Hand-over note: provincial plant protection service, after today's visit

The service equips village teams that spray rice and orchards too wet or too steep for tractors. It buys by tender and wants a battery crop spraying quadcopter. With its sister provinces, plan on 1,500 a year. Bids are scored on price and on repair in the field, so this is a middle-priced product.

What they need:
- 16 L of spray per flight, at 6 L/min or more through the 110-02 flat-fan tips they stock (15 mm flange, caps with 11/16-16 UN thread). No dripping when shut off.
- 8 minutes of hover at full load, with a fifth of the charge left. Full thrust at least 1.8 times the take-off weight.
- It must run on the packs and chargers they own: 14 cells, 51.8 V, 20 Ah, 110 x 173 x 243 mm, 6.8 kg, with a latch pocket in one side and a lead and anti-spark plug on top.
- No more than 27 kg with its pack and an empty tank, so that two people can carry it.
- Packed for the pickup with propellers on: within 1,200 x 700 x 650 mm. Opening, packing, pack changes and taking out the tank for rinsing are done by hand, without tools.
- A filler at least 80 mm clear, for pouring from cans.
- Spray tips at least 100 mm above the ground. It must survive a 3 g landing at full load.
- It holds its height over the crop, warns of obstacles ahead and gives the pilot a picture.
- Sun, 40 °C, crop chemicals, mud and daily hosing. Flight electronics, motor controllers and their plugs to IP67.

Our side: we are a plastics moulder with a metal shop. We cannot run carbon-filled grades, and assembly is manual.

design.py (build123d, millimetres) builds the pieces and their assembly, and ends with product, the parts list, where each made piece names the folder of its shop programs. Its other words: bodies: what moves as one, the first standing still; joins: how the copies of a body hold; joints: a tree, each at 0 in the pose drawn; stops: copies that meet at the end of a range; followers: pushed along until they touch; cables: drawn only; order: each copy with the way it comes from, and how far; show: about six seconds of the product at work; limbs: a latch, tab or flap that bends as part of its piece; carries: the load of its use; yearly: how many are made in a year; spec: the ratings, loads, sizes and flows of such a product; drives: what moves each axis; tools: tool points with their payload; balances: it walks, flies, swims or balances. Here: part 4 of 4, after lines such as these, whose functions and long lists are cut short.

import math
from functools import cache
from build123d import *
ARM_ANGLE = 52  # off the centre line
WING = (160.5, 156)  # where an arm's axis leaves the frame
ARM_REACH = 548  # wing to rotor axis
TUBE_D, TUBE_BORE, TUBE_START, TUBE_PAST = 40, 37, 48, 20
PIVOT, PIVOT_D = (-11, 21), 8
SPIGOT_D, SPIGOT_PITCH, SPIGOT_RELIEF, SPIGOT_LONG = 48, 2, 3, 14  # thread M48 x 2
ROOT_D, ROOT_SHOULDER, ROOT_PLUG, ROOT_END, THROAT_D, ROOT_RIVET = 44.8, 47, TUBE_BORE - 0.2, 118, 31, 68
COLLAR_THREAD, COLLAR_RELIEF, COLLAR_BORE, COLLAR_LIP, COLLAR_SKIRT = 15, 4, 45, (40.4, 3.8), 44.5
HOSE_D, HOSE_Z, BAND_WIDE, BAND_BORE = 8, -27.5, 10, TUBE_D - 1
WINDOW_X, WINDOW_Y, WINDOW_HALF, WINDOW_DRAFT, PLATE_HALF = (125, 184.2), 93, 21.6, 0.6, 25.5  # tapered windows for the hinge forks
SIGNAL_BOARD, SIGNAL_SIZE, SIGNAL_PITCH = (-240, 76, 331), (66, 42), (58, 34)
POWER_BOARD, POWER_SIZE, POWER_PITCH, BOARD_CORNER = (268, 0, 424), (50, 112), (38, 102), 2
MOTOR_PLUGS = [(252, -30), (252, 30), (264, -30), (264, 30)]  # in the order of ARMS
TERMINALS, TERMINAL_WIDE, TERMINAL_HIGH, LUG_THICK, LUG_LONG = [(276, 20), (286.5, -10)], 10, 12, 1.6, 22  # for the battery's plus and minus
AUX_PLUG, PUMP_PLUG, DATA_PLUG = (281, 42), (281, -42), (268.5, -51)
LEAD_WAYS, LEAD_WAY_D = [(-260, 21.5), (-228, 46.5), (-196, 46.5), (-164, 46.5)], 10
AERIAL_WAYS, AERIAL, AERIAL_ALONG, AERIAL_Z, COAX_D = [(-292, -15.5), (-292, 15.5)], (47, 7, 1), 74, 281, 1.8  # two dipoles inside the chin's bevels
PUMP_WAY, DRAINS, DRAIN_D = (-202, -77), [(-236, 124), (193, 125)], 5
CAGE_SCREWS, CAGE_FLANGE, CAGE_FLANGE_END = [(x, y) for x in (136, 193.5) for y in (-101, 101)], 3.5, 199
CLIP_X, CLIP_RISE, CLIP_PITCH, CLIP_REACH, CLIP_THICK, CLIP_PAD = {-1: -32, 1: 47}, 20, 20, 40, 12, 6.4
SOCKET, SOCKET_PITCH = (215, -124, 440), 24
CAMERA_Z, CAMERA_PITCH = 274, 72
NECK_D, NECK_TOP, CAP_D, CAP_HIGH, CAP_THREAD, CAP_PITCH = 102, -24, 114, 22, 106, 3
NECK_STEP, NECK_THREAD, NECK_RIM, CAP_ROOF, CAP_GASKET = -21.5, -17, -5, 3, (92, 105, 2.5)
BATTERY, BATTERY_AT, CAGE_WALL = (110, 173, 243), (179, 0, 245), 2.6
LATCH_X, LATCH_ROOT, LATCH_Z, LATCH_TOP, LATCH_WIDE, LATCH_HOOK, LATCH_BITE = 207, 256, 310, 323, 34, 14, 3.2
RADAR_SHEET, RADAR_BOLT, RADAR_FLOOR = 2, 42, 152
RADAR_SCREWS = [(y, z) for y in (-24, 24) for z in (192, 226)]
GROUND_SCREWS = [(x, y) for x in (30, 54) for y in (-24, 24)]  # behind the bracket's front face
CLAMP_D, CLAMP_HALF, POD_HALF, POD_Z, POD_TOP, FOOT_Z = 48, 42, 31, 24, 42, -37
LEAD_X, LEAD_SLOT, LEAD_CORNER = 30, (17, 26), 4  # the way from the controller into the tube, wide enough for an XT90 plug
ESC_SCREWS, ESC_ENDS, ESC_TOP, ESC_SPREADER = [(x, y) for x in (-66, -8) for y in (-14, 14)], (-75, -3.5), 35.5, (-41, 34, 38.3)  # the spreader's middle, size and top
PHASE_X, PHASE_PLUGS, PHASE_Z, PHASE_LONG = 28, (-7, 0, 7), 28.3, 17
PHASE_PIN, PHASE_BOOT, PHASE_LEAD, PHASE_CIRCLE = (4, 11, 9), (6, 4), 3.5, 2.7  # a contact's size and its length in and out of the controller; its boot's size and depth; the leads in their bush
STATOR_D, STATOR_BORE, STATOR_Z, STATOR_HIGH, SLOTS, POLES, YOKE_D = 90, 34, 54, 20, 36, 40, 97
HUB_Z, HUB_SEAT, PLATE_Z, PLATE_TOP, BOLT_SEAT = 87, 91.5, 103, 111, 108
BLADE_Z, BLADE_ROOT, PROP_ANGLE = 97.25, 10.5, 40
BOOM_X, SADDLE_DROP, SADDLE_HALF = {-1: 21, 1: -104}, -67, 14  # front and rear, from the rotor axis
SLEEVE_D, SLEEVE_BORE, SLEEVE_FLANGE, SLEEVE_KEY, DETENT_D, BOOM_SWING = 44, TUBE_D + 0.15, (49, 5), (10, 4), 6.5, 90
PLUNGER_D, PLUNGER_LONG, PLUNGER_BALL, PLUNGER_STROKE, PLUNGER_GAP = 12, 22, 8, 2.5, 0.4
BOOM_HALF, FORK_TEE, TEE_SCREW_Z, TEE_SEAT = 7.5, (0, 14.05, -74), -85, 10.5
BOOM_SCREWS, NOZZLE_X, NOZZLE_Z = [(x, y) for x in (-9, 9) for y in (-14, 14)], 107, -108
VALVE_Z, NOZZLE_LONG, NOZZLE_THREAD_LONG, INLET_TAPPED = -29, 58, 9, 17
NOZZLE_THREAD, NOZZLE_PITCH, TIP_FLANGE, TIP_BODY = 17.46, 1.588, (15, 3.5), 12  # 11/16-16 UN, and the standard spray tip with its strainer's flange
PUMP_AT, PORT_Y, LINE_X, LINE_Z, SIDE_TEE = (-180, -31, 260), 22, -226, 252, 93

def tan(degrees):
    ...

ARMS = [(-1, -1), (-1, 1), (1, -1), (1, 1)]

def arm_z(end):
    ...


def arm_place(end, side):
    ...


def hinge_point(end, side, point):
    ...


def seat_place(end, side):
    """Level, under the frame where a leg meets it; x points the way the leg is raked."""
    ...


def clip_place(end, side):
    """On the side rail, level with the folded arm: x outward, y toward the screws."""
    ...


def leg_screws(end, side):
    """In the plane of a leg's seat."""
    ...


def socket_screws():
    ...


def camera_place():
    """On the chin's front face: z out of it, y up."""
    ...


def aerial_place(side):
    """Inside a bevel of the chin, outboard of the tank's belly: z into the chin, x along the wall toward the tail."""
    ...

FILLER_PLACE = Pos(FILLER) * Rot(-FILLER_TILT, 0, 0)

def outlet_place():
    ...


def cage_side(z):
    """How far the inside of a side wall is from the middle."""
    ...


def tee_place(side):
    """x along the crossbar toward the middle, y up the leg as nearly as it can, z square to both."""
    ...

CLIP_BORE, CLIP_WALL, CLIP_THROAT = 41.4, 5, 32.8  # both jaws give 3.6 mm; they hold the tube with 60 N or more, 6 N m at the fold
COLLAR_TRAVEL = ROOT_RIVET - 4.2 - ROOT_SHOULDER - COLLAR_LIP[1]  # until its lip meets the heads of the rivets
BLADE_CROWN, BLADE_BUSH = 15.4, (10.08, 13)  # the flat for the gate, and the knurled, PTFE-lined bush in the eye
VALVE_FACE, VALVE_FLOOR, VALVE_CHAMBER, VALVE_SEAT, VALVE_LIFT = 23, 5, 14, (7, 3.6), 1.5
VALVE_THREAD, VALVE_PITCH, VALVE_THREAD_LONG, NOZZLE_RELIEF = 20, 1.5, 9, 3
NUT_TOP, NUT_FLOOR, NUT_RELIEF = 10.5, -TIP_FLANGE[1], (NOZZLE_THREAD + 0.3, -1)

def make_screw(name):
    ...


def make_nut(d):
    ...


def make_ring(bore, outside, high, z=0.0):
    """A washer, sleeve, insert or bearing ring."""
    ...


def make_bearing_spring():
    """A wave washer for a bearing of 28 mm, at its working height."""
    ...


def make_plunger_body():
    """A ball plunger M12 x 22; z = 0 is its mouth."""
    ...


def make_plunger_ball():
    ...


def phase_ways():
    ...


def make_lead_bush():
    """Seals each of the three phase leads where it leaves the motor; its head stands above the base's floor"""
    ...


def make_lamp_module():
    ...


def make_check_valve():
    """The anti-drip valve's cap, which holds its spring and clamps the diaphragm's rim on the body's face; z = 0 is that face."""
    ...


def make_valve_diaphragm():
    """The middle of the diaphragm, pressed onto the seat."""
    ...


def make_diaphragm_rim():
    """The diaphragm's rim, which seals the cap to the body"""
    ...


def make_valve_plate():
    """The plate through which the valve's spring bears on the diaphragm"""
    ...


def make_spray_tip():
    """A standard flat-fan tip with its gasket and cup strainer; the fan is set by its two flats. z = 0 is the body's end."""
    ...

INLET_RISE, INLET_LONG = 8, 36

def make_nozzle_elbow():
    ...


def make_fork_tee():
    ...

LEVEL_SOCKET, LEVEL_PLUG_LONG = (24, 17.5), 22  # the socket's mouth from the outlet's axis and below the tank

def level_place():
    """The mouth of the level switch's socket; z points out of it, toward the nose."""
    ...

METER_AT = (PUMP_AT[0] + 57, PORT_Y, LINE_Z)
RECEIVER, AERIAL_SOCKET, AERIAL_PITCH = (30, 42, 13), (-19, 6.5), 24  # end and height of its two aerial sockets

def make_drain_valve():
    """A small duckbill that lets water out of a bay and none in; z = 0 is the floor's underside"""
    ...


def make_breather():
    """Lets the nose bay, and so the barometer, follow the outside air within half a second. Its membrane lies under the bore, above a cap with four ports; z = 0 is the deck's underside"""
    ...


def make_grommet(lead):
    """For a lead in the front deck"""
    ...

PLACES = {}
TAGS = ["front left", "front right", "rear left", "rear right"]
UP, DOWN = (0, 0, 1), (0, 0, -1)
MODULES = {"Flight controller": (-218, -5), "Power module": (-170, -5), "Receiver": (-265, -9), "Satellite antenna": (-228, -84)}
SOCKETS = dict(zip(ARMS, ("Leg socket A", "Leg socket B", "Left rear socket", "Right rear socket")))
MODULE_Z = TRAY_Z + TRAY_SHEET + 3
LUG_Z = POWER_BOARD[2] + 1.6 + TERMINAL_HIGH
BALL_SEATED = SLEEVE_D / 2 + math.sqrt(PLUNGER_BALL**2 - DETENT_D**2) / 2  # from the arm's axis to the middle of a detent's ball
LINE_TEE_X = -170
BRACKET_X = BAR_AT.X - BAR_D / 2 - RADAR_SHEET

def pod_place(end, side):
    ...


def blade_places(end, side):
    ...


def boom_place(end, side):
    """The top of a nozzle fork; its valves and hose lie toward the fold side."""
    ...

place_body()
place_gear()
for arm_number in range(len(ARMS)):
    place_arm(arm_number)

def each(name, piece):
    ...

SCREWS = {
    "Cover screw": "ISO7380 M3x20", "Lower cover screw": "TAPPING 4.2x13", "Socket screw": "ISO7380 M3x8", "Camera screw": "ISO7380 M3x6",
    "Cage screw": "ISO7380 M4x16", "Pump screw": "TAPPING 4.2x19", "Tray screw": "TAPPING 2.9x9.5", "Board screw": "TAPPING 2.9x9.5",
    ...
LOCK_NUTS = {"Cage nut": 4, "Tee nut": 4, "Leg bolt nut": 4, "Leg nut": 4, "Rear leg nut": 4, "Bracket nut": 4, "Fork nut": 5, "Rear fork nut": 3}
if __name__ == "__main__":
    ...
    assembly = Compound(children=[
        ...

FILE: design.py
        *each("Bearing spring", make_bearing_spring()),  # Bearing spring
        *each("Thrust washer", make_ring(5.3, 15, 1.2)),  # Thrust washer
        *each("Lamp module", make_lamp_module()),  # Lamp module
        *each("Lead bush", make_lead_bush()),  # Lead bush
        *each("Blade sleeve", make_ring(6.2, 10, PLATE_Z - HUB_SEAT)),  # Blade sleeve
        *each("Blade bush", make_ring(*BLADE_BUSH, BLADE_ROOT, -BLADE_ROOT / 2)),  # Blade bush

        *each("Blade washer", make_ring(10.2, 28, 0.5)),  # Blade washer
        *each("Wave washer", make_ring(10.5, 21, 0.7)),  # Wave washer
        *each("Grommet", make_grommet(3)),  # Grommet
        *each("Pump grommet", make_grommet(4)),  # Pump grommet
        *each("Aerial grommet", make_grommet(COAX_D)),  # Aerial grommet
        *each("Breather", make_breather()),  # Breather
        *each("Drain valve", make_drain_valve()),  # Drain valve
        *each("Detent plunger", make_plunger_body()),  # Detent plunger
        *each("Detent ball", make_plunger_ball()),  # Detent ball
        *each("Fork tee", make_fork_tee()),  # Fork tee
        *each("Nozzle elbow", make_nozzle_elbow()),  # Nozzle elbow
        *each("Check valve", make_check_valve()),  # Check valve
        *each("Valve diaphragm", make_valve_diaphragm()),  # Valve diaphragm
        *each("Diaphragm rim", make_diaphragm_rim()),  # Diaphragm rim
        *each("Valve plate", make_valve_plate()),  # Valve plate
        *each("Spray tip", make_spray_tip()),  # Spray tip
        *each("Cover screw", make_screw(SCREWS["Cover screw"])),  # Cover screw
        *each("Lower cover screw", make_screw(SCREWS["Lower cover screw"])),  # Lower cover screw
        *each("Socket screw", make_screw(SCREWS["Socket screw"])),  # Socket screw
        *each("Camera screw", make_screw(SCREWS["Camera screw"])),  # Camera screw
        *each("Cage screw", make_screw(SCREWS["Cage screw"])),  # Cage screw
        *each("Pump screw", make_screw(SCREWS["Pump screw"])),  # Pump screw
        *each("Tray screw", make_screw(SCREWS["Tray screw"])),  # Tray screw
        *each("Board screw", make_screw(SCREWS["Board screw"])),  # Board screw
        *each("Tee leg screw", make_screw(SCREWS["Tee leg screw"])),  # Tee leg screw
        *each("Tee bar screw", make_screw(SCREWS["Tee bar screw"])),  # Tee bar screw
        *each("Leg bolt", make_screw(SCREWS["Leg bolt"])),  # Leg bolt
        *each("Leg screw", make_screw(SCREWS["Leg screw"])),  # Leg screw
        *each("Rear leg screw", make_screw(SCREWS["Rear leg screw"])),  # Rear leg screw
        *each("Radar screw", make_screw(SCREWS["Radar screw"])),  # Radar screw
        *each("Bracket screw", make_screw(SCREWS["Bracket screw"])),  # Bracket screw
        *each("Fork bolt", make_screw(SCREWS["Fork bolt"])),  # Fork bolt
        *each("Pivot screw", make_screw(SCREWS["Pivot screw"])),  # Pivot screw
        *each("Clip screw", make_screw(SCREWS["Clip screw"])),  # Clip screw
        *each("Clamp screw", make_screw(SCREWS["Clamp screw"])),  # Clamp screw
        *each("Pod screw", make_screw(SCREWS["Pod screw"])),  # Pod screw
        *each("Shield screw", make_screw(SCREWS["Shield screw"])),  # Shield screw
        *each("Controller screw", make_screw(SCREWS["Controller screw"])),  # Controller screw
        *each("Motor screw", make_screw(SCREWS["Motor screw"])),  # Motor screw
        *each("Lamp screw", make_screw(SCREWS["Lamp screw"])),  # Lamp screw
        *each("Shaft screw", make_screw(SCREWS["Shaft screw"])),  # Shaft screw
        *each("Hub screw", make_screw(SCREWS["Hub screw"])),  # Hub screw
        *each("Blade bolt", make_screw(SCREWS["Blade bolt"])),  # Blade bolt
        *each("Front fork screw", make_screw(SCREWS["Front fork screw"])),  # Front fork screw
        *each("Rear fork screw", make_screw(SCREWS["Rear fork screw"])),  # Rear fork screw
        *each("Terminal screw", make_screw(SCREWS["Terminal screw"])),  # Terminal screw
        *each("Fork tee screw", make_screw(SCREWS["Fork tee screw"])),  # Fork tee screw
        *each("Cage nut", make_nut(LOCK_NUTS["Cage nut"])),  # Cage nut
        *each("Tee nut", make_nut(LOCK_NUTS["Tee nut"])),  # Tee nut
        *each("Leg bolt nut", make_nut(LOCK_NUTS["Leg bolt nut"])),  # Leg bolt nut
        *each("Leg nut", make_nut(LOCK_NUTS["Leg nut"])),  # Leg nut
        *each("Rear leg nut", make_nut(LOCK_NUTS["Rear leg nut"])),  # Rear leg nut
        *each("Bracket nut", make_nut(LOCK_NUTS["Bracket nut"])),  # Bracket nut
        *each("Fork nut", make_nut(LOCK_NUTS["Fork nut"])),  # Fork nut
        *each("Rear fork nut", make_nut(LOCK_NUTS["Rear fork nut"])),  # Rear fork nut
    ])

# ---- The product
YELLOW, BLACK, GREY = "#f5e11e plastic", "#232325 plastic", "#38383b plastic"
YELLOW_METAL, BLACK_METAL, ANODISED, BLACK_STEEL, CLEAR = "#f5e11e paint", "#1f1f21 paint", "#1f1f21 anodised", "blackened steel", "#c9d4dc plastic"
MADE = {  # material and finish
    "Frame": ("PA6-GF30", BLACK),
    "Rail lid": ("PA6-GF30", BLACK),
    "Nose cover": ("ASA", YELLOW),
    "Rear cover": ("ASA", YELLOW),
    "Chin cover": ("ASA", BLACK),
    "Tail cover": ("PA6-GF30", BLACK),
    "Nose gasket": ("silicone", "black rubber"),
    "Rear gasket": ("silicone", "black rubber"),
    "Front lead seal": ("rubber EPDM", "black rubber"),
    "Rear lead seal": ("rubber EPDM", "black rubber"),
    "Tank": ("HDPE", "#f2f2f2 plastic"),
    "Tank catch": ("stainless spring steel 301", "stainless steel"),
    "Filler neck": ("HDPE", BLACK),
    "Tank cap": ("PP", BLACK),
    "Cap gasket": ("rubber EPDM", "black rubber"),
    "Battery cage": ("PA6-GF30", BLACK),
    "Electronics tray": ("aluminium 5052-H32", ANODISED),
    "Power board": ("FR4", "green plastic"),
    "Signal board": ("FR4", "green plastic"),
    "Leg hoop": ("aluminium 6061-T6", ANODISED),
    "Leg socket A": ("PA6-GF30", BLACK),
    "Leg socket B": ("PA6-GF30", BLACK),
    "Left rear socket": ("PA6-GF30", BLACK),
    "Right rear socket": ("PA6-GF30", BLACK),
    "Leg plate": ("stainless steel 304", "stainless steel"),
    "Tee half A": ("PA6-GF30", BLACK),
    "Tee half B": ("PA6-GF30", BLACK),
    "Crossbar": ("aluminium 6061-T6", ANODISED),
    "Radar bracket": ("aluminium 5052-H32", ANODISED),
    "Arm clip": ("PA6-GF30", BLACK),
    "Hinge fork": ("aluminium 6061-T6", ANODISED),
    "Pivot bolt": ("stainless steel 420", "stainless steel"),
    "Arm root": ("aluminium 6061-T6", ANODISED),
    "Lock collar": ("aluminium 6061-T6", ANODISED),
    "Hose band": ("rubber EPDM", "#3a3a3c rubber"),
    "Swivel sleeve": ("aluminium 6061-T6", ANODISED),
    "Tube clamp": ("aluminium 6061-T6", YELLOW_METAL),
    "Controller housing": ("aluminium A380", YELLOW_METAL),
    "Pod shield": ("ASA", YELLOW),
    "Lamp lens": ("PC", "#3fae49 plastic"),
    "Motor base": ("aluminium A380", YELLOW_METAL),
    "Motor bell": ("aluminium A380", YELLOW_METAL),
    "Motor shaft": ("stainless steel 420", "stainless steel"),
    "Hub base": ("aluminium 7075-T6", ANODISED),
    "Hub plate": ("aluminium 7075-T6", ANODISED),
    "Hub post": ("aluminium 6061-T6", YELLOW_METAL),
    "Blade CW": ("PA6-GF30", BLACK),
    "Blade CCW": ("PA6-GF30", BLACK),
    "Blade tang": ("stainless spring steel 301", "stainless steel"),
    "Nozzle fork": ("PA6-GF30", BLACK),
    "Fork saddle": ("PA6-GF30", BLACK),
    "Nozzle body": ("acetal (POM)", BLACK),
    "Nozzle cap": ("acetal (POM)", YELLOW),
}


def of(name, arm=None):
    """The names of a piece's copies, or of those on one arm."""
    return [f"{name}-{n + 1}" for n, (_, _, owner) in enumerate(PLACES.get(name, [])) if arm is None or owner == arm]


def one(name, arm=None):
    return of(name, arm)[0]


def point(place, at=(0, 0, 0)):
    return [round(v, 3) for v in (place * Pos(*at)).position]


def way(place, axis=UP):
    return [round(v, 6) for v in (place * Pos(*axis)).position - place.position]


def thread(male, d, pitch, start, end):
    return {"male": male, "d": d, "pitch": pitch, "from": list(start), "to": list(end)}


def m3_holes(starts, along):
    return [thread(False, 3, 0.5, p, Vector(p) + Vector(along)) for p in starts]


def unit(name, finish, grams, material="PA6-GF30", **more):
    return {"bought": name, "finish": finish, "grams": grams, "material": material, **more}


PUMP_NAME = "brushless motor 52 V 150 W with diaphragm pump head, 8 L/min at 5 bar, and its potted controller"
VALVE_NAME = "anti-drip diaphragm valve M20 x 1.5 with its spring and FKM diaphragm, opens at 0.7 bar"
PLUNGER_NAME = "ball plunger M12 x 22, slotted, stainless, with locking patch, 30 to 55 N"
MOTOR_NAME = "frameless outrunner motor 90 x 20, 36 slots, 40 poles, 100 rpm/V, 52 V 2300 W"
PHASE_NAME = "sealed gold bullet plug 4 mm with silicone boot, IP67 when mated, 70 A lasting"
CAMERA_NAME = "pilot camera 1080p with two LED lamps, 12 V 10 W"
BOUGHT = {
    "Cover insert": {"bought": "INSERT M3x6"},
    "Clip insert": {"bought": "INSERT M4x6"},
    "Sealing washer": unit("nylon sealing washer M3, 3 x 6 x 0.5", "black plastic", 0.02, "PA6"),
    "Catch rivet": unit("blind rivet 3.2 x 8, dome, aluminium, grip 3.5 to 5", "aluminium", 0.4, "aluminium AlMg3.5", set=True),
    "Battery": unit("smart lithium battery 14S 51.8 V 20 Ah with protection board, thermistor, gauge on CAN, lead and anti-spark plug", GREY, 6800, "PC-ABS V0"),
    "Battery socket": unit("anti-spark panel socket with two data pins and flange seal, 65 V, 150 A lasting, 300 A peak", "black plastic", 45, "PA6-GF30 V0", threads=m3_holes([(*p, SOCKET[2]) for p in socket_screws()], (0, 0, 6.5))),
    "Camera": unit(CAMERA_NAME, GREY, 85, "PC-ABS", threads=m3_holes([(k * CAMERA_PITCH / 2, 0, 0) for k in (-1, 1)], (0, 0, 4.5))),
    "Camera glass": unit(CAMERA_NAME, "#9aa0a6 plastic", 1, "glass"),
    "Vent plug": unit("duckbill breather valve for an 11 mm hole, 8 mm bore, 15 L/min of air at 10 mbar", "#77777a rubber", 1, "rubber EPDM"),
    "Tank outlet": unit("weld-in tank outlet with strainer, level switch and sealed socket", BLACK, 45, "HDPE", threads=[thread(False, 12, 1.5, (0, 0, 36), (0, 0, 24))]),
    "Level plug": unit("sealed push-pull plug, 2 pins, IP67 when mated", "black plastic", 4, "PBT-GF30 V0"),
    "Outlet elbow": unit("push-in elbow M12 x 1.5 with thread sealant, 12 mm tube, swivelling", BLACK, 14, "acetal (POM)", threads=[thread(True, 12, 1.5, (0, 0, 18), (0, 0, 28))]),
    "Pump": unit(PUMP_NAME, BLACK, 720),
    "Pump rotor": unit(PUMP_NAME, "steel", 230, "steel C45"),
    "Pump damper": unit("rubber washer 4.4 x 12 x 4", "black rubber", 0.5, "rubber EPDM"),
    "Flow meter": unit("turbine flow meter 0.5 to 10 L/min, 5 V, 12 mm stem and push-in port", BLACK, 45, "acetal (POM)"),
    "Pump tee": unit("push-in stem tee, 10 mm stem, 8 mm tube", BLACK, 9, "acetal (POM)"),
    "Left cross tube": unit("polyurethane tube 8 x 5.5, 97 long", CLEAR, 3, "TPU"),
    "Right cross tube": unit("polyurethane tube 8 x 5.5, 53 long", CLEAR, 2, "TPU"),
    "Side tube": unit("polyurethane tube 8 x 5.5, 38 long", CLEAR, 1, "TPU"),
    "Line elbow": unit("push-in union elbow, 8 mm tube", BLACK, 6, "acetal (POM)"),
    "Line tee": unit("push-in union tee, 8 mm tube", BLACK, 9, "acetal (POM)"),
    "Foam pad": unit("double-sided damping foam pad 26 x 34 x 3", "grey rubber", 0.5, "foam"),
    "Flight controller": unit("sealed flight controller 5 V 3 W with inertial sensors and a barometer behind a membrane", BLACK_METAL, 90, "aluminium 6061-T6"),
    "Power module": unit("potted power module, 65 V in, 5 V 3 A out", BLACK_METAL, 45, "aluminium 6061-T6"),
    "Receiver": unit("sealed 2.4 GHz control, telemetry and video receiver 12 V 3 W with CAN and two MMCX aerial sockets", "#4a5263 paint", 30, "aluminium 6061-T6"),
    "Aerial": unit("stick-on 2.4 GHz dipole aerial 47 x 7, with RG178 coax and MMCX plug", "black plastic", 2.5, "FR4"),
    "Satellite antenna": unit("satellite receiver with compass, CAN, 5 V 1 W", BLACK, 40, "PC-ABS"),
    "Motor plug": unit("keyed XT90 board socket with right-angled plug, 45 A lasting, 90 A peak", "#e08a12 plastic", 16, "PA6 V0"),
    "Battery terminal": unit("board screw terminal M5, 10 x 10, five solder pins, 180 A lasting", "#c9ccd0 paint", 9.4, "brass C360", threads=[thread(False, 5, 0.8, (0, 0, TERMINAL_HIGH), (0, 0, 3))]),
    "Cable lug": unit("tinned copper ring lug for 8 AWG, M5", "copper", 4, "copper"),
    "Terminal guard": unit("twist and touch guard for a 10 x 10 board terminal", "black plastic", 1.6, "PBT-GF30 V0"),
    "Lug sleeve": unit("heat-shrink sleeve 12 to 4, adhesive-lined, 18 long", "black plastic", 0.3, "LDPE"),
    "Obstacle radar": unit("obstacle radar 24 GHz, CAN, 12 V 2 W", BLACK, 95, "PC-ABS", threads=m3_holes([(0, y, z) for y, z in RADAR_SCREWS], (-6, 0, 0))),
    "Terrain radar": unit("terrain radar 24 GHz, CAN, 12 V 2 W", BLACK, 110, "PC-ABS", threads=m3_holes([(*p, RADAR_FLOOR) for p in GROUND_SCREWS], (0, 0, -6))),
    "Fork bush": unit("headed compression limiter M5, 5.3 x 10 x 8, head 12 x 1", "stainless steel", 4.3, "stainless steel 303"),
    "Pivot bush": unit("headed bush 8 x 10 x 10, head 12 x 1", "stainless steel", 2.8, "stainless steel 303"),
    "Pivot washer": unit("ptfe washer M8, 8.4 x 16 x 1.6", "white plastic", 0.5, "PTFE"),
    "Arm tube": unit("carbon fibre tube 40 x 37, 520 long", "#141415 plastic", 148, "carbon fibre"),
    "Root rivet": unit("blind rivet 4 x 8, dome, aluminium, grip 3 to 5", BLACK_METAL, 0.7, "aluminium AlMg3.5", set=True),
    "Collar brake": {"bought": "ORING 41x2.5"},
    "Pod rivet": unit("blind rivet 4 x 10, dome, aluminium, grip 5 to 6.5", BLACK_METAL, 0.8, "aluminium AlMg3.5", set=True),
    "Speed controller": unit("potted speed controller 65 V 100 A, PWM and CAN, set to 4000 rpm and 70 A at most and to stop on the receiver's CAN command", "black plastic", 130, "aluminium 6061-T6"),
    "Gap pad": unit("thermal gap pad 34 x 34 x 1, 3 W/mK", "grey rubber", 3, "silicone"),
    "Phase plug": unit(PHASE_NAME, "brass", 1.6, "brass C360"),
    "Phase boot": unit(PHASE_NAME, "black rubber", 0.4, "silicone"),
    "Stator": unit(MOTOR_NAME, "copper", 470, "copper"),
    "Magnet ring": unit(MOTOR_NAME, "steel", 132, "mild steel S235"),
    "Bearing outer ring": {"bought": "BEARING 6001"},  # 6001-2RS C3, with rubber seals on both sides
    "Bearing inner ring": {"bought": "BEARING 6001"},
    "Bearing spacer": unit("spacer sleeve 12.2 x 16 x 10", "stainless steel", 6.6, "stainless steel 304"),
    "Bearing spring": unit("wave washer for a 28 mm bearing, 23 x 27.6 x 0.3, 40 N at 1.4", "steel", 0.43, "spring steel", flexible=True),
    "Thrust washer": unit("large washer M5, 5.3 x 15 x 1.2", "stainless steel", 1.5, "stainless steel 304"),
    "Lead bush": unit("rubber sealing insert for an 11 mm hole and three 3.5 mm leads", "black rubber", 0.8, "rubber EPDM"),
    "Lamp module": unit("round LED module 36 mm, 12 V 2 W, varnished, with driver", "white plastic", 5, "FR4"),
    "Blade sleeve": unit("hardened and ground bearing sleeve 6.2 x 10 h7 x 11.5", "stainless steel", 4.3, "stainless steel 420"),
    "Blade bush": unit("knurled bronze mould-in bush with PTFE lining, 10 x 13 x 10.5, 140 MPa", "bronze", 4.8, "phosphor bronze"),
    "Blade washer": unit("nylon shim washer 10.2 x 28 x 0.5", "black plastic", 0.3, "PA6"),
    "Wave washer": unit("wave spring washer 10.5 x 21 x 0.3", "stainless steel", 0.6, "stainless spring steel 301", flexible=True),
    "Grommet": unit("split rubber grommet for a 10 mm hole, 4 mm wall, 3 mm lead", "black rubber", 0.9, "rubber EPDM"),
    "Pump grommet": unit("split rubber grommet for a 10 mm hole, 4 mm wall, 4 mm lead", "black rubber", 0.8, "rubber EPDM"),
    "Aerial grommet": unit("split rubber grommet for a 10 mm hole, 4 mm wall, 1.8 mm lead", "black rubber", 0.9, "rubber EPDM"),
    "Breather": unit("push-in membrane vent for a 20 mm hole, IP67, 6 L/min of air at 12 mbar both ways", "black rubber", 2.8, "TPE"),
    "Drain valve": unit("duckbill drain valve for a 5 mm hole", "black rubber", 0.2, "silicone"),
    "Detent plunger": unit(PLUNGER_NAME, "stainless steel", 14.8, "stainless steel 304", threads=[thread(True, PLUNGER_D, 1.75, (0, 0, 0), (0, 0, -PLUNGER_LONG))]),
    "Detent ball": unit(PLUNGER_NAME, "stainless steel", 2.1, "stainless steel 420"),
    "Fork tee": unit("push-in reducing tee with mounting lug, 8 mm to two 6 mm tubes", "#1c2a8c plastic", 7, "acetal (POM)"),
    "Nozzle elbow": unit("push-in elbow M8 x 1, long, with thread sealant, 6 mm tube, swivelling", BLACK, 6, "acetal (POM)", threads=[thread(True, 8, 1, (0, 0, -INLET_RISE - 10), (0, 0, -INLET_LONG))]),
    "Check valve": unit(VALVE_NAME, BLACK, 10, "acetal (POM)", threads=[thread(False, VALVE_THREAD, VALVE_PITCH, (0, 0, 0), (0, 0, 0.5 - VALVE_THREAD_LONG))]),
    "Valve diaphragm": unit(VALVE_NAME, "black rubber", 0.4, "rubber FKM"),
    "Diaphragm rim": unit(VALVE_NAME, "black rubber", 0.2, "rubber FKM"),
    "Valve plate": unit(VALVE_NAME, BLACK, 0.4, "acetal (POM)"),
    "Spray tip": unit("flat-fan spray tip 110-02 with strainer and gasket", YELLOW, 2, "acetal (POM)"),
    **{name: {"bought": size, "finish": "stainless steel" if name == "Blade bolt" else BLACK_STEEL} for name, size in SCREWS.items()},
    **{name: {"bought": f"ISO10511 M{d}", "finish": BLACK_STEEL} for name, d in LOCK_NUTS.items()},
}
THREADS = {
    "Hinge fork": [thread(True, SPIGOT_D, SPIGOT_PITCH, (SPIGOT_RELIEF, 0, 0), (SPIGOT_LONG, 0, 0))],
    "Lock collar": [thread(False, SPIGOT_D, SPIGOT_PITCH, (0, 0, 0), (0, 0, COLLAR_THREAD))],
    "Filler neck": [thread(True, CAP_THREAD, CAP_PITCH, (0, 0, NECK_THREAD), (0, 0, NECK_RIM - 1))],
    "Tank cap": [thread(False, CAP_THREAD, CAP_PITCH, (0, 0, 1 - CAP_HIGH), (0, 0, -CAP_ROOF - 1.5 * CAP_PITCH))],
    "Nozzle body": [thread(True, NOZZLE_THREAD, NOZZLE_PITCH, (0, 0, -NOZZLE_LONG), (0, 0, NOZZLE_THREAD_LONG - NOZZLE_LONG)),
                    thread(True, VALVE_THREAD, VALVE_PITCH, (0, VALVE_FACE, VALVE_Z), (0, VALVE_FACE - VALVE_THREAD_LONG, VALVE_Z))],
    "Nozzle cap": [thread(False, NOZZLE_THREAD, NOZZLE_PITCH, (0, 0, NUT_RELIEF[1]), (0, 0, NUT_TOP))],
}
PIECES = {name: {"folder": name.lower().replace(" ", "_"), "material": material, "finish": finish} for name, (material, finish) in MADE.items()} | BOUGHT
for piece_name, planned in THREADS.items():
    PIECES[piece_name]["threads"] = planned
PIECES["Tank catch"]["flexible"] = True

BODIES = {"frame": []}
for piece_name, entries in PLACES.items():
    for copy_name, (_, body_name, _) in zip(of(piece_name), entries):
        BODIES.setdefault(body_name, []).append(copy_name)


def joined(first, second, how, arm=None):
    """Joins the copies of two pieces pair by pair, or each of the first to the only one of the second."""
    ones, others = of(first, arm), of(second, arm)
    return [[a, b, how] for a, b in zip(ones, others * len(ones) if len(others) == 1 else others)]


JOINS = [
    *joined("Cover insert", "Frame", "press"), *joined("Clip insert", "Frame", "press"),  # knurled, and melted in with a hot tip
    *joined("Fork bush", "Frame", "press"), *joined("Pivot bush", "Frame", "press"),
    *joined("Rail lid", "Frame", "weld"), *joined("Tail cover", "Frame", "glue"), *joined("Nose gasket", "Nose cover", "press"), *joined("Rear gasket", "Rear cover", "press"),
    *joined("Tank catch", "Tank", "snap"), *joined("Drain valve", "Frame", "press"),
    *joined("Tank", "Frame", "rests"), *joined("Filler neck", "Tank", "weld"), *joined("Tank outlet", "Tank", "weld"), *joined("Level plug", "Tank outlet", "press"), *joined("Vent plug", "Tank cap", "press"),
    *joined("Front lead seal", "Frame", "rests"), *joined("Rear lead seal", "Frame", "rests"),  # the front ones stand on the floor, the rear ones on a sill, each wedged between two walls
    *joined("Grommet", "Frame", "press"), *joined("Pump grommet", "Frame", "press"), *joined("Aerial grommet", "Frame", "press"), *joined("Breather", "Frame", "press"),
    *joined("Foam pad", "Electronics tray", "glue"), *joined("Motor plug", "Power board", "solder"), *joined("Battery terminal", "Power board", "solder"),
    *joined("Terminal guard", "Battery terminal", "press"), *joined("Lug sleeve", "Cable lug", "press"), *joined("Aerial", "Chin cover", "glue"),
    *([one(name), pad, "glue"] for name, pad in zip(MODULES, of("Foam pad"))),
    # push-in ports: a toothed collet holds the tube or stem, and an O-ring seals it
    *joined("Flow meter", "Pump", "press"), *joined("Pump tee", "Pump", "press"), *joined("Left cross tube", "Pump tee", "press"), *joined("Right cross tube", "Pump tee", "press"),
    ["Line elbow-1", "Left cross tube-1", "press"], ["Line elbow-2", "Right cross tube-1", "press"], *joined("Side tube", "Line elbow", "press"), *joined("Line tee", "Side tube", "press"),
    *joined("Arm tube", "Arm root", "glue"), *joined("Tube clamp", "Arm tube", "clamp"), *joined("Lamp module", "Lamp lens", "glue"), *joined("Stator", "Motor base", "glue"),
    *joined("Magnet ring", "Motor bell", "glue"), *joined("Motor shaft", "Motor bell", "press"), *joined("Lead bush", "Motor base", "press"),
    *joined("Swivel sleeve", "Arm tube", "glue", 2), *joined("Swivel sleeve", "Arm tube", "glue", 3), *joined("Gap pad", "Speed controller", "glue"),
    *joined("Pod rivet", "Arm tube", "stake"), *joined("Catch rivet", "Frame", "stake"),  # blind rivets, set with a puller
    *(join for k in range(4) for join in joined("Root rivet", "Arm root", "stake", k)),
    *joined("Blade bush", "Blade tang", "press"),
    *([inlay, vane, "overmould"] for k in range(4) for name in ("Blade tang", "Blade bush") for inlay, vane in zip(of(name, k), of("Blade CW", k) + of("Blade CCW", k))),
    *([of("Bearing outer ring", k)[0], one("Motor base", k), "press"] for k in range(4)),
    *(join for k in range(4) for pair in (("Hose band", "Arm tube"), ("Phase plug", "Speed controller"), ("Bearing inner ring", "Motor shaft")) for join in joined(*pair, "press", k)),
]

COLLAR_TURNS, BLADE_LEAD, BLADE_LAG = round(360 * COLLAR_TRAVEL / SPIGOT_PITCH), 136, 143
JAW_ROOT, JAW_SWING, LATCH_SWING = (19, 10), 7, 4
JAWS = {"near jaw": 1, "far jaw": -1}  # as seen from a clip's screws
BLADE_LEAN = {True: 9, False: 5}  # the blade next to the body, and the other


def fold_angle(end):
    """How far an arm swings until its tube lies in the bottom of the clip."""
    x, y, _ = hinge_point(end, 1, PIVOT)
    along, out = abs(CLIP_X[end] - x) - CLIP_THICK / 2, clip_place(end, 1).position.Y + CLIP_REACH - CLIP_BORE / 2 - y
    return round(180 - ARM_ANGLE - math.degrees(math.atan2(out, along) - math.asin((PIVOT[1] - TUBE_D / 2) / math.hypot(along, out))), 1)


def stowed(k):
    """What is set on an arm before it folds: the collar is off the fork, the clip's jaws give way, and the blades lie along the arm. Front blades go round the outside and lean away from the body."""
    end, side = ARMS[k]
    tag = TAGS[k]
    pose = {f"{tag} collar": COLLAR_TURNS} | {f"{tag} {jaw}": JAW_SWING for jaw in JAWS} | ({f"{tag} rotor": -180} if end < 0 else {f"{tag} fork": -side * BOOM_SWING})
    for n, place in enumerate(blade_places(end, side)):
        left = end * math.copysign(1, Vector(way(arm_place(end, side), (1, 0, 0))).cross(Vector(way(place, (1, 0, 0)))).Z)
        pose[f"{tag} blade {n + 1}"] = left * 90 + end * side * (0 if end > 0 else BLADE_LEAN[left == end * side])
    return pose


def arm_joints(k):
    end, side = ARMS[k]
    tag, arm, pod = TAGS[k], arm_place(end, side), pod_place(end, side)
    first = stowed(k) if end > 0 else stowed(k + 2) | {f"{TAGS[k + 2]} fold": fold_angle(1)} | stowed(k)
    blades = of("Blade CW", k) + of("Blade CCW", k)
    joints = [
        {"name": f"{tag} fold", "type": "hinge", "on": "frame", "moves": f"{tag} arm", "at": hinge_point(end, side, PIVOT), "axis": [0, 0, end * side], "range": [0, fold_angle(end)], "after": first,
         "holds_by": [one("Lock collar", k), one("Hinge fork", k)]},
        {"name": f"{tag} collar", "type": "screw", "pitch": SPIGOT_PITCH, "on": f"{tag} arm", "moves": f"{tag} collar", "at": point(arm, (SPIGOT_LONG, 0, 0)), "axis": way(arm, (1, 0, 0)), "range": [0, COLLAR_TURNS],
         "holds_by": [one("Collar brake", k), one("Lock collar", k)]},
        {"name": f"{tag} rotor", "type": "hinge", "on": f"{tag} arm", "moves": f"{tag} rotor", "at": point(pod, (0, 0, STATOR_Z + 7)), "axis": [0, 0, -end * side]},
        *({"name": f"{tag} blade {n + 1}", "type": "hinge", "on": f"{tag} rotor", "moves": f"{tag} blade {n + 1}", "at": point(place), "axis": UP, "range": sorted((end * side * BLADE_LEAD, -end * side * BLADE_LAG)),
           "holds_by": [of("Wave washer", k)[n], blades[n]]} for n, place in enumerate(blade_places(end, side))),
        *({"name": valve, "type": "slide", "on": f"{tag} {'arm' if end < 0 else 'fork'}", "moves": valve, "at": point(place), "axis": way(place), "range": [0, VALVE_LIFT], "holds_by": "load"}
          for place, valve, owner in PLACES["Valve diaphragm"] if owner == k),
    ]
    if end > 0:  # a rear fork swings up, out of the front arm's way
        joints.append({"name": f"{tag} fork", "type": "hinge", "on": f"{tag} arm", "moves": f"{tag} fork", "at": point(pod, (BOOM_X[end], 0, 0)), "axis": way(arm, (1, 0, 0)), "range": [-BOOM_SWING, BOOM_SWING],
                       "holds_by": [one("Detent ball", k), one("Swivel sleeve", k)]})
        out = SLEEVE_D / 2 + PLUNGER_GAP + PLUNGER_BALL / 2 - BALL_SEATED
        joints.append({"name": f"{tag} detent", "type": "slide", "on": f"{tag} fork", "moves": f"{tag} detent", "at": point(pod, (BOOM_X[end], 0, -BALL_SEATED)), "axis": DOWN,
                       "range": [round(out - PLUNGER_STROKE, 2), round(out, 2)]})
    return joints


JOINTS = [
    *(joint for k in range(4) for joint in arm_joints(k)),
    {"name": "pump", "type": "hinge", "on": "frame", "moves": "pump rotor", "at": PUMP_AT, "axis": [0, 1, 0]},
    {"name": "cap", "type": "screw", "pitch": CAP_PITCH, "on": "frame", "moves": "cap", "at": point(FILLER_PLACE, (0, 0, -10)), "axis": way(FILLER_PLACE), "range": [0, 2160], "comes_out": True},
    {"name": "battery", "type": "slide", "on": "frame", "moves": "battery", "at": BATTERY_AT, "axis": UP, "range": [0, 260], "comes_out": True, "after": {"battery latch": LATCH_SWING}, "holds_by": "hand"},
]
LIMBS = [{"name": f"{TAGS[k]} {jaw}", "of": one("Arm clip", k), "box": [[15.6, min(n * JAW_ROOT[1], n * 30), -CLIP_THICK], [70, max(n * JAW_ROOT[1], n * 30), CLIP_THICK]],
          "at": point(clip_place(*arm), (JAW_ROOT[0], n * JAW_ROOT[1], 0)), "axis": way(clip_place(*arm), (0, 0, n)), "range": [0, JAW_SWING]} for k, arm in enumerate(ARMS) for jaw, n in JAWS.items()]
LIMBS.append({"name": "battery latch", "of": "Battery cage-1", "box": [[LATCH_X - LATCH_WIDE / 2 - 0.7, -104, LATCH_ROOT], [LATCH_X + LATCH_WIDE / 2 + 0.7, -80, LATCH_TOP + 0.7]],
              "at": [LATCH_X, -round(cage_side(LATCH_ROOT) + CAGE_WALL / 2, 1), LATCH_ROOT], "axis": [1, 0, 0], "range": [0, LATCH_SWING]})
FOLLOWERS = [{"joint": f"{TAGS[k]} detent", "between": [one("Detent ball", k), one("Swivel sleeve", k)], "toward": -1} for k in (2, 3)]
STOPS = [
    {"joint": "battery", "at": 0, "between": ["Battery-1", "Battery cage-1"]},
    *({"joint": f"{TAGS[k]} collar", "at": at, "between": [one("Lock collar", k), one(stop, k)]} for k in range(4) for at, stop in ((0, "Arm root"), (COLLAR_TURNS, "Root rivet"))),
    *({"joint": f"{TAGS[k]} fold", "at": 0, "between": [one("Arm root", k), one("Hinge fork", k)]} for k in range(4)),
    *({"joint": f"{TAGS[k]} fold", "at": fold_angle(ARMS[k][0]), "between": [one("Arm tube", k), one("Arm clip", k)]} for k in range(4)),
    *({"joint": f"{TAGS[k]} fork", "at": limit, "between": [one("Fork saddle", k), one("Pod shield", k)]} for k in (2, 3) for limit in (-BOOM_SWING, BOOM_SWING)),
]
# 100 rpm/V gives 0.095 N m an ampere: 45 A lasting, 75 A at full throttle, which the controllers hold to 4,000 rpm
DRIVES = [{"joint": f"{TAGS[k]} rotor", "by": [one("Stator", k), one("Magnet ring", k)], "rated": 4.3, "peak": 8, "speed": 24000} for k in range(4)]
DRIVES.append({"joint": "pump", "by": ["Pump-1", "Pump rotor-1"], "rated": 0.48, "peak": 0.7, "speed": 18000})


# ---- Order of assembly
def step(names, source=None, travel=30):
    names = [names] if isinstance(names, str) else names
    return {"put": names} | ({"from": list(source), "travel": travel} if source else {})


def driven(name, arm=None, travel=30, pick=slice(None)):
    """Screws, nuts and the like, each set along its own z axis; those that come from the same way share a step."""
    ways = {}
    for copy in of(name, arm)[pick]:
        ways.setdefault(tuple(round(v, 5) + 0.0 for v in way(PLACES[name][int(copy.rpartition("-")[2]) - 1][0])), []).append(copy)
    return [step(names, source, travel) for source, names in ways.items()]


def group(name, steps, source, travel):
    return [{"group": name, "steps": steps}, step(f"@{name}", source, travel)]


def arm_order(k):
    end, side = ARMS[k]
    tag, out, own = TAGS[k], way(arm_place(end, side), (1, 0, 0)), lambda name: of(name, k)
    rings = [[a, b] for a, b in zip(own("Bearing outer ring"), own("Bearing inner ring"))]
    bell = group(f"{tag} bell", [step(own("Motor bell")), step(own("Motor shaft"), UP, 40), step(own("Magnet ring"), DOWN, 30)], UP, 45)
    motor = [step(own("Motor base")), step(own("Lead bush"), UP, 15), step(rings[0], DOWN), step(own("Bearing spacer"), UP), step(own("Bearing spring"), UP), step(rings[1], UP), step(own("Stator"), UP), *bell, *driven("Thrust washer", k), *driven("Shaft screw", k)]
    controller = group(f"{tag} controller", [step(own("Speed controller")), step(own("Gap pad"), UP)], DOWN, 30)
    pod = [step(own("Controller housing")), *group(f"{tag} motor", motor, UP, 30), *driven("Motor screw", k), *controller, *driven("Controller screw", k),
           *(step(list(plug), out, 13) for plug in zip(own("Phase plug"), own("Phase boot"))), step(own("Pod shield"), DOWN), *driven("Shield screw", k)]
    beside = way(boom_place(end, side), (0, 1, 0))
    valves = [step(list(valve), beside) for valve in zip(own("Check valve"), own("Valve plate"), own("Valve diaphragm"), own("Diaphragm rim"))]
    fork = [step(own("Nozzle fork")), step(own("Nozzle body"), DOWN), step(own("Nozzle elbow"), UP), *valves, step(own("Spray tip"), DOWN), step(own("Nozzle cap"), DOWN)]
    nuts = [step(nut, [math.copysign(v, v * y) for v in beside], 25) for nut, (_, y) in zip(own("Rear fork nut"), BOOM_SCREWS)]
    saddle = [step(own("Swivel sleeve"), out, 170), step(own("Fork saddle"), out, 160), step(own("Detent plunger") + own("Detent ball"), DOWN, 55)] if end > 0 else []
    steps = [
        step(own("Arm root")), *driven("Pivot washer", k, 10), step(own("Collar brake"), out, 90), step(own("Arm tube"), out, 80), step(own("Lock collar"), out, 580), *driven("Root rivet", k),
        *(step(band, out, 430) for band in own("Hose band")), *saddle,
        step(own("Tube clamp"), out, 70), *driven("Clamp screw", k), *driven("Pod rivet", k), *group(f"{tag} pod", pod, UP, 30), *driven("Pod screw", k, 60),
        *group(f"{tag} lamp", [step(own("Lamp lens")), step(own("Lamp module"), [-v for v in out], 15)], out, 20), *driven("Lamp screw", k),
        *group(f"{tag} spray fork", fork, DOWN, 30), *nuts, *driven("Front fork screw", k, 200), *driven("Rear fork screw", k, 200),
        step(own("Fork tee"), beside), *driven("Fork tee screw", k),
    ]
    return [*group(f"{tag} arm unit", steps, out, 60), *driven("Pivot bolt", k, 70), *driven("Pivot screw", k)]


def propeller_order(k):
    own = lambda name: of(name, k)
    roots = zip(own("Blade CW") + own("Blade CCW"), own("Blade tang"), own("Blade bush"))
    vanes = [entry for vane, tang, bush in roots for entry in group(f"moulded {vane.lower()}", [step(tang), step(bush, UP, 15), step(vane, UP)], UP, 30)]
    propeller = [step(own("Hub base")), step(own("Blade sleeve"), UP), step(own("Blade washer"), UP), *vanes, step(own("Wave washer"), UP), step(own("Hub plate"), UP),
                 *driven("Blade bolt", k)]
    return [step(own("Hub post"), UP), *group(f"{TAGS[k]} propeller", propeller, UP, 40), *driven("Hub screw", k, 40)]


def leg_order(k):
    side = 2 * k - 1
    sockets = [entry for end in (-1, 1) for entry in driven(SOCKETS[end, side], k, 70)]
    nuts = [step(of("Leg nut", k), way(seat_place(-1, side), (-1, 0, 0)), 15), *(step(nut, way(seat_place(1, side), (math.copysign(1, x), 0, 0)), 15) for nut, (x, _) in zip(of("Rear leg nut", k), leg_screws(1, side)))]
    steps = [step(of("Leg hoop", k)), *sockets, *driven("Leg bolt", k, 40), *driven("Leg bolt nut", k), *nuts]
    return [{"group": f"leg {k + 1}", "steps": steps}, {"put": [f"@leg {k + 1}"], "path": [[0, 0, -18], [0, side * 60, 0]]}, *driven("Leg screw", k), step(of("Leg plate", k), UP, 70), *driven("Rear leg screw", k)]

def body_order():
    forward, filler = way(tee_place(1)), way(FILLER_PLACE)
    backward = [-v for v in forward]
    radars = [step("Radar bracket-1"), step("Obstacle radar-1", (-1, 0, 0)), *driven("Radar screw", pick=slice(4)), step("Terrain radar-1", DOWN), *driven("Radar screw", pick=slice(4, 8))]
    pump = [step(["Pump-1", "Pump rotor-1"]), step("Flow meter-1", (1, 0, 0)), step("Pump tee-1", (-1, 0, 0)), step("Left cross tube-1", (0, -1, 0)), step("Right cross tube-1", (0, 1, 0)),
            step("Line elbow-1", (0, -1, 0)), step("Line elbow-2", (0, 1, 0)), step(of("Side tube"), (1, 0, 0)), step(of("Line tee"), (1, 0, 0)), step(of("Pump damper"), UP)]
    chin = [step("Chin cover-1"), step(["Camera-1", *of("Camera glass")], way(camera_place()), 40), *driven("Camera screw", travel=10), step(of("Aerial"), UP, 30)]
    cap = [step("Tank cap-1"), step("Vent plug-1", filler), step("Cap gasket-1", [-v for v in filler])]
    tank = [step("Tank-1"), step("Filler neck-1", filler), step("Tank outlet-1", way(outlet_place()), 40), step("Outlet elbow-1", way(outlet_place()))]
    return [
        step("Frame-1"), step(of("Rail lid"), UP), step(of("Cover insert"), UP, 15), *driven("Clip insert", travel=15), step(of("Grommet") + of("Pump grommet") + of("Aerial grommet") + of("Drain valve"), UP, 70), step("Breather-1", DOWN),
        *driven("Tank catch"), *driven("Catch rivet"), step("Battery cage-1", DOWN),
        *({"put": [nut], "path": [[0, 0, 1], [0, math.copysign(90, y), 0]]} if x < WINDOW_X[1] else step(nut, UP, 70) for nut, (x, y) in zip(of("Cage nut"), CAGE_SCREWS)), *driven("Cage screw"),
        *(step(of("Arm clip", k), (0, ARMS[k][1], 0)) for k in range(4)), *driven("Clip screw"),
        *(step(of("Hinge fork", k), (0, ARMS[k][1], 0), 80) for k in range(4)), *driven("Fork bush"), *driven("Pivot bush"), *driven("Fork bolt", travel=80), *driven("Fork nut"),
        *group("chin", chin, DOWN, 25), step("Tail cover-1", DOWN, 25), *driven("Lower cover screw", travel=50),
        *leg_order(0), *leg_order(1),
        step(["Tee half A-1", "Tee half B-2"], backward), step("Crossbar-1", forward), step(["Tee half B-1", "Tee half A-2"], forward), *driven("Tee leg screw", travel=40), *driven("Tee bar screw", travel=40), *driven("Tee nut"),
        *group("pump unit", pump, DOWN, 40), *driven("Pump screw", travel=22),
        *group("radars", radars, (-1, 0, 0), 80), *driven("Bracket screw", travel=40), *driven("Bracket nut"),
        step("Electronics tray-1", UP), *driven("Tray screw"), step(of("Foam pad"), UP), step([one(name) for name in MODULES], UP), step("Signal board-1", UP),
        *group("power unit", [step("Power board-1"), step(of("Motor plug") + of("Battery terminal"), UP), step(of("Terminal guard"), UP)], UP, 30), *driven("Board screw"),
        *(entry for pole, lug, sleeve in zip(("plus", "minus"), of("Cable lug"), of("Lug sleeve")) for entry in group(f"{pole} lead", [step(lug), step(sleeve, (0, -1, 0))], UP, 30)), *driven("Terminal screw"),
        *(entry for k in range(4) for entry in arm_order(k)),
        step(of("Front lead seal") + of("Rear lead seal"), UP, 70), *group("nose lid", [step("Nose cover-1"), step("Nose gasket-1", DOWN)], UP, 80),
        *group("rear lid", [step("Rear cover-1"), step("Rear gasket-1", DOWN), step("Battery socket-1", UP), *driven("Socket screw", travel=12)], UP, 60), *driven("Sealing washer"), *driven("Cover screw"),
        *group("tank unit", tank, UP, 420), step("Level plug-1", way(level_place())), *group("filler cap", cap, filler, 30),
        *(entry for k in range(4) for entry in propeller_order(k)),
        step("Battery-1", UP, 260),
    ]


# Rails:  52 V, 100 A in a loaded hover, 280 A for seconds   battery and its protection -> anti-spark socket -> two 8 AWG silicone leads -> sleeved ring lugs in guards -> power board
#         52 V, 25 A each, 70 A for seconds                  power board -> XT90 -> a pair of 12 AWG leads -> speed controller -> three sealed bullet plugs -> stator
#         52 V, 3.6 A, 6 A at most, fused at 7 A             power board -> twin lead in the left rail -> pump, and nothing else
#         52 V, 0.6 A, fused at 3 A                          power board -> lead in the right rail -> signal board -> power module
#         12 V, 0.9 A and 0.6 A, behind a fuse of 1 A        two converters on the signal board -> camera and lamps; receiver and both radars
#         12 V, 0.2 A                                        each speed controller -> its arm's lamp
#         5 V, 3 A at most                                   power module -> flight controller -> satellite antenna, flow meter, level switch
# Inputs and outputs of the flight controller: one throttle and CAN lead to each speed controller; through the signal board, the pump's
# throttle, the flow meter's pulses, the level switch, a two-way serial line to the receiver for sticks, routes and telemetry, and CAN to
# both radars and, by way of the power board, to the battery's gauge. All CAN leads are one bus, joined pin to pin.
# The receiver is on it too, and its stop command reaches the speed controllers past the flight controller. The motors have no brakes or encoders. The receiver has a coax to each
# of two crossed aerials in the plastic chin, which look ahead, down, to each side and back past the tank.
RED, DARK, HOSE = "#b3201c rubber", "black rubber", "#c9d4dc plastic"
PAIR = 3  # the two leads of a pair lie this far above and below their way
SLACK = [(ROOT_END + 6, 0), *((ROOT_END + 28 + 44 * n, -13 * (-1) ** n) for n in range(6))]  # waves in the tube, which give 40 mm when the arm folds
SIGNAL_PORTS = {  # connectors on the signal board, from its middle
    "supply": (14, 17), "power module": (29, 5), "pump": (29, -6), "sensors": (19.5, -17), "controller": (6, -17), "radars": (-7, -17), "camera": (-18.5, -17), "receiver": (-29, 0)}


def cable(d, finish, corners, bend=3.6):
    """A cable through corners (body, point), each rounded to so many diameters."""
    bodies, points = [body for body, _ in corners], [Vector(p) for _, p in corners]
    through = [(bodies[0], points[0], points[1] - points[0])]
    for body, a, b, c in zip(bodies[1:], points, points[1:], points[2:]):
        come, go = (b - a).normalized(), (c - b).normalized()
        turn = come.get_angle(go)
        reach = bend * d * tan(turn / 2)
        if turn > 3:
            arc, parts = Edge.make_tangent_arc(b - come * reach, come, b + go * reach), math.ceil(turn / 50)
            through += [(body, arc @ (n / parts), arc % (n / parts)) for n in range(parts + 1)]
        else:
            through.append((body, b, come + go))
    through.append((bodies[-1], points[-1], points[-1] - points[-2]))
    return {"d": d, "finish": finish, "through": [[body, [round(v, 2) for v in p], [round(v, 4) for v in heading.normalized()]] for body, p, heading in through]}


def run(points, body="frame", place=Pos(), side=1, lift=0.0):
    return [(body, (place * Pos(x, side * y, z + lift)).position) for x, y, z in points]


def at_board(name, d=3):
    return SIGNAL_BOARD[0] + SIGNAL_PORTS[name][0], SIGNAL_BOARD[1] + SIGNAL_PORTS[name][1], SIGNAL_BOARD[2] + 1.6 + d / 2


def arm_cables(k):
    end, side = ARMS[k]
    tag, arm, pod, boom, fold = TAGS[k], arm_place(end, side), pod_place(end, side), boom_place(end, side), end * side
    body, fork, z = f"{tag} arm", f"{tag} {'arm' if end < 0 else 'fork'}", arm_z(end)
    on_axis = lambda y, w: (end * (WING[0] - (WING[1] - y) / tan(ARM_ANGLE)), y, w)
    inside = lambda w: run([(-20, 0, w)], place=arm) + run([(u, v, w) for u, v in SLACK], body, arm)
    x, y = MOTOR_PLUGS[k][0], abs(MOTOR_PLUGS[k][1]) + 10.5
    if end < 0:
        feed = [(x, y, 444), (x, 60, 444), (x, 94, 432), (238, 107.5, 428), (215, 107.5, 424), (196, 104, 410), (128, 104, 410), (98, 132, 402), (-85, 132, 354), (-112, 126, z), on_axis(126, z)]
        signal = [(-213.5, 34 - 5 * side, 344), (-213.5, 50, 344), (-201, 64, 344), (-201, 102, 344), on_axis(102, z + 8)]
    else:
        feed = [(x, y, 444), (x, 56, 444), (267, 84, 435), (257, 114, 424.2), (229, 115, 424.2), (203, 102, z), on_axis(102, z)]
        signal = [(-222.5, 34 - 5 * side, 344), (-222.5, 49, 344), (-201, 72, 351), (-201, 99, 351), (-128, 99, 351), (-98, 124.5, 354), (105, 124.5, z - 8), on_axis(124.5, z - 8)]
    face, outer, inner = ESC_ENDS[1], LEAD_X + 4, LEAD_X - 2.5
    rise = lambda j: run([(-135, j * 2.5, j * PAIR), (-40, j * 2.5, 0), (outer, j * 3, 0), (outer, j * 9.5, 32.5), (face, j * 15, 32.5)], body, pod)
    leads = [cable(4.5, colour, run(feed, side=side, lift=j * PAIR) + inside(j * PAIR) + rise(j), 3.3) for j, colour in ((1, RED), (-1, DARK))]
    leads.append(cable(3, DARK, run(signal, side=side) + inside(-8 * end) + run([(-135, 0, -8 * end), (-90, -9, -4 * end), (-30, -9, 6.5), (inner, -8, 6.5), (inner, -10, 27), (face, -15, 27)], body, pod), 3.3))
    bush = [(PHASE_X + u, v) for u, v in phase_ways()]
    leads += [cable(PHASE_LEAD, DARK, run([(face + PHASE_PIN[2], y, PHASE_Z), (face + PHASE_LONG, y, PHASE_Z), (*at, PHASE_Z), (*at, STATOR_Z)], body, pod), 3.05) for y, at in zip(PHASE_PLUGS, bush)]
    leads.append(cable(2, DARK, run([(face, 15, 27), (inner, 10, 27), (inner, 0, 12), (CLAMP_HALF + 2.4, 0, 12)], body, pod), 3.1))
    # the hose lies in a slack bow under the fold, runs through the bands and drops to the fork's tee
    if end < 0:
        start = [(LINE_TEE_X, SIDE_TEE + 9, LINE_Z), (LINE_TEE_X, 128, LINE_Z), (-132, 160, 287)]
        drop = run([(-100, 0, HOSE_Z), (-54, fold * 25, HOSE_Z), *((BOOM_X[end], fold * v, w) for v, w in ((25, HOSE_Z), (24, -62), (FORK_TEE[1], -85)))], body, pod)
    else:
        start = [(LINE_TEE_X + 9, SIDE_TEE, LINE_Z), (-132, SIDE_TEE, LINE_Z), (-85, 128, 312), (100, 134, 352), (160, 165, 345)]
        drop = run([(-131, 0, HOSE_Z)], body, pod) + run([(-108, fold * 27, -55), (-104, fold * 26, -84), (-104, fold * FORK_TEE[1], -110)], fork, pod)
    tee = run([(0, FORK_TEE[1], FORK_TEE[2] + 10)], fork, boom)
    hoses = [cable(HOSE_D, HOSE, run(start, side=side) + run([(75, 0, HOSE_Z - 6), (125, 0, HOSE_Z), (ARM_REACH - 200, 0, HOSE_Z)], body, arm) + drop + tee, 3.3)]
    branch = [(7, *FORK_TEE[1:]), (35, *FORK_TEE[1:]), (80, 0, NOZZLE_Z + 12 + INLET_RISE), (NOZZLE_X - 6, 0, NOZZLE_Z + 12 + INLET_RISE)]
    return leads + hoses + [cable(6, HOSE, run([(hand * u, v, w) for u, v, w in branch], fork, boom)) for hand in (-1, 1)]


def body_cables():
    x, y, z = SOCKET
    (plus_x, plus_y), (minus_x, minus_y) = TERMINALS
    low, deck, lug = SIGNAL_BOARD[2] + 3.1, POWER_BOARD[2] + 1.6, LUG_Z + 3.8
    plus = [(x + 7, y + 8, z - 7), (247, y + 8, z - 7), (284, -80, 447), (284, -58, 447), (plus_x, -30, lug + 1), (plus_x, -14, lug), (plus_x, plus_y - LUG_LONG, lug)]
    minus = [(x + 7, y + 0.5, z - 7), (250, y + 0.5, z - 7), (minus_x, -90, 438), (minus_x, -58, 439), (minus_x, -42, lug), (minus_x, minus_y - LUG_LONG, lug)]
    gauge = [(x + 7, y + 3.8, z - 11.3), (252, y + 3.8, z - 11.3), (DATA_PLUG[0] + 3, -102, 427.5), (DATA_PLUG[0], -72, deck + 1.3), (*DATA_PLUG, deck + 1.3)]
    mains = [cable(6.5, RED, run(plus), 3.4), cable(6.5, DARK, run(minus), 3.4), cable(2.5, DARK, run(gauge))]
    rail = [(200, 105, 386), (128, 105, 386), (104, 123, 383), (-84, 123, 347), (-106, 119.5, 332), (-125, 105, 330)]
    supply = [(*AUX_PLUG, deck + 2), (282, 55, 431), (286, 85, 432), (250, 123, 432), (222, 124, 412), *rail, (-195, 105, 330), (-206.5, 119, 334), (at_board("supply")[0], 119, 334.6), at_board("supply", 4)]
    pump = run([(*PUMP_PLUG, deck + 2), (282, -55, 430.5), (286, -89, 422), (247, -128.5, 422), (233, -128.5, 422), (216, -122, 404)]) + run(rail, side=-1) + run([(PUMP_WAY[0], -105, 330), (*PUMP_WAY, 330), (*PUMP_WAY, PUMP_AT[2] + 17)])
    through = lambda n, *heights: [(*LEAD_WAYS[n], w) for w in heights]
    leads = [
        [at_board("power module"), (-180, 81, low), (-152, 66, 344), (-152, 48, 344), (-161, 34, 344), (-161, 21, 344)],
        [(-179, -31, 344), (-179, -51, 344), (-204.5, -51, 344), (-204.5, -39, 344)],
        [(-231.5, -39, 344), (-231.5, -60.3, 344)],
        [at_board("controller"), (-234, 52, low), (-231.5, 38, 344), (-231.5, 29, 344)],
        [at_board("receiver"), (-288, 76, low), (-288, 50, 338), (-269.5, 28, 344), (-269.5, 12, 344)],
        [at_board("pump"), (LEAD_WAYS[2][0], 70, low), *through(2, low, 292), (-188, 47, PUMP_AT[2] + 14)],
        [at_board("sensors"), (-221, 46.5, low), *through(3, low, 288), (METER_AT[0], 44, 288), (METER_AT[0], 26, LINE_Z + 16)],
        [(METER_AT[0], 33, LINE_Z), (METER_AT[0], 48, LINE_Z), (-112, 42, 110), (-85, 0, 103.7), (level_place() * Pos(0, 0, LEVEL_PLUG_LONG)).position],
        [at_board("radars"), (-247, 46.5, low), (*LEAD_WAYS[1], 330), *through(1, 305), (-238, 40, 270), (-238, 0, 215), (-238, 0, 159), (BRACKET_X - 12, 0, 159), (BRACKET_X - 12, 0, 172)],
        [(BRACKET_X - 4, 8, 172), (BRACKET_X - 4, 8, RADAR_FLOOR)],
        [at_board("camera"), (-258, 44, 339), *through(0, 345, 282), (-298.5, 18, 279)],
    ]
    (u, v), (end, high) = MODULES["Receiver"], AERIAL_SOCKET
    coax = [cable(COAX_D, DARK, run([(u + end, v + side * AERIAL_PITCH / 2, MODULE_Z + high), (at[0], v + side * AERIAL_PITCH / 2, MODULE_Z + high), (*at, 328), (*at, 291), (at[0], side * 70, 288)])
                  + run([(s, 0, AERIAL[2] + COAX_D / 2) for s in (-22, 0)], place=aerial_place(side)), 3.3) for side, at in zip((-1, 1), AERIAL_WAYS)]
    hose = cable(12, HOSE, run([(-32, 0, 69), (METER_AT[0], 0, 66), (METER_AT[0], PORT_Y, 180), (METER_AT[0], PORT_Y, LINE_Z - 26)]))
    strap = [cable(2.5, DARK, run([(u, 6.6, 1.3), (u, 22, 2.6), (u, 70, 2.6), (u, 70, NECK_TOP - 6), (u, 54.4, NECK_TOP - 6)], place=FILLER_PLACE), 4.8) for u in (-3.75, -1.25, 1.25, 3.75)]
    return [*strap, *mains, cable(4, DARK, run(supply), 3.3), cable(4, DARK, pump, 3.3), *(cable(3, DARK, run(lead), 3.3) for lead in leads), *coax, hose]


CABLES = body_cables() + [entry for k in range(4) for entry in arm_cables(k)]
NOZZLE = boom_place(*ARMS[0]) * Pos(-NOZZLE_X, 0, NOZZLE_Z)
SPIN = {f"{tag} rotor": 2160 for tag in TAGS} | {"pump": 2160}
product = {
    "name": "Crop spraying quadcopter, 16 L",
    "yearly": 1500,
    "pieces": PIECES,
    "bodies": BODIES,
    "joins": JOINS,
    "joints": JOINTS,
    "stops": STOPS,
    "limbs": LIMBS,
    "followers": FOLLOWERS,
    "drives": DRIVES,
    "tools": [{"on": "Tank-1", "at": [0, 0, 330], "payload_kg": 16}],
    "balances": True,
    "cables": CABLES,
    "order": body_order(),
    "show": [
        {"move": SPIN, "seconds": 3, "steady": True},
        {"move": stowed(2) | stowed(3), "seconds": 1},
        {"move": {f"{tag} fold": fold_angle(1) for tag in TAGS[2:]}, "seconds": 1.2},
        {"move": {name: value + SPIN.get(name, 0) for name, value in (stowed(0) | stowed(1)).items()}, "seconds": 1},
        {"move": {f"{tag} fold": fold_angle(-1) for tag in TAGS[:2]}, "seconds": 1.2},
        {"move": {f"{tag} {jaw}": 0 for tag in TAGS for jaw in JAWS} | {f"{tag} fork": 0 for tag in TAGS[2:]}, "seconds": 0.6},
    ],
    "carries": [{"on": ["Tank-1"], "newtons": 157}],
    "spec": {
        "grams": 23800, "volts": 52, "watts": 5200,
        "ip": 67,
        "flows": [{"of": "water", "bar": 5, "in": point(NOZZLE, (10, 0, 12 + INLET_RISE)), "out": point(NOZZLE, (0, 0, -NOZZLE_LONG - 12)), "bore": 0.9,
                   "open": {f"{TAGS[0]} valve 1": VALVE_LIFT}, "shut": {f"{TAGS[0]} valve 1": 0}}],
    },
}
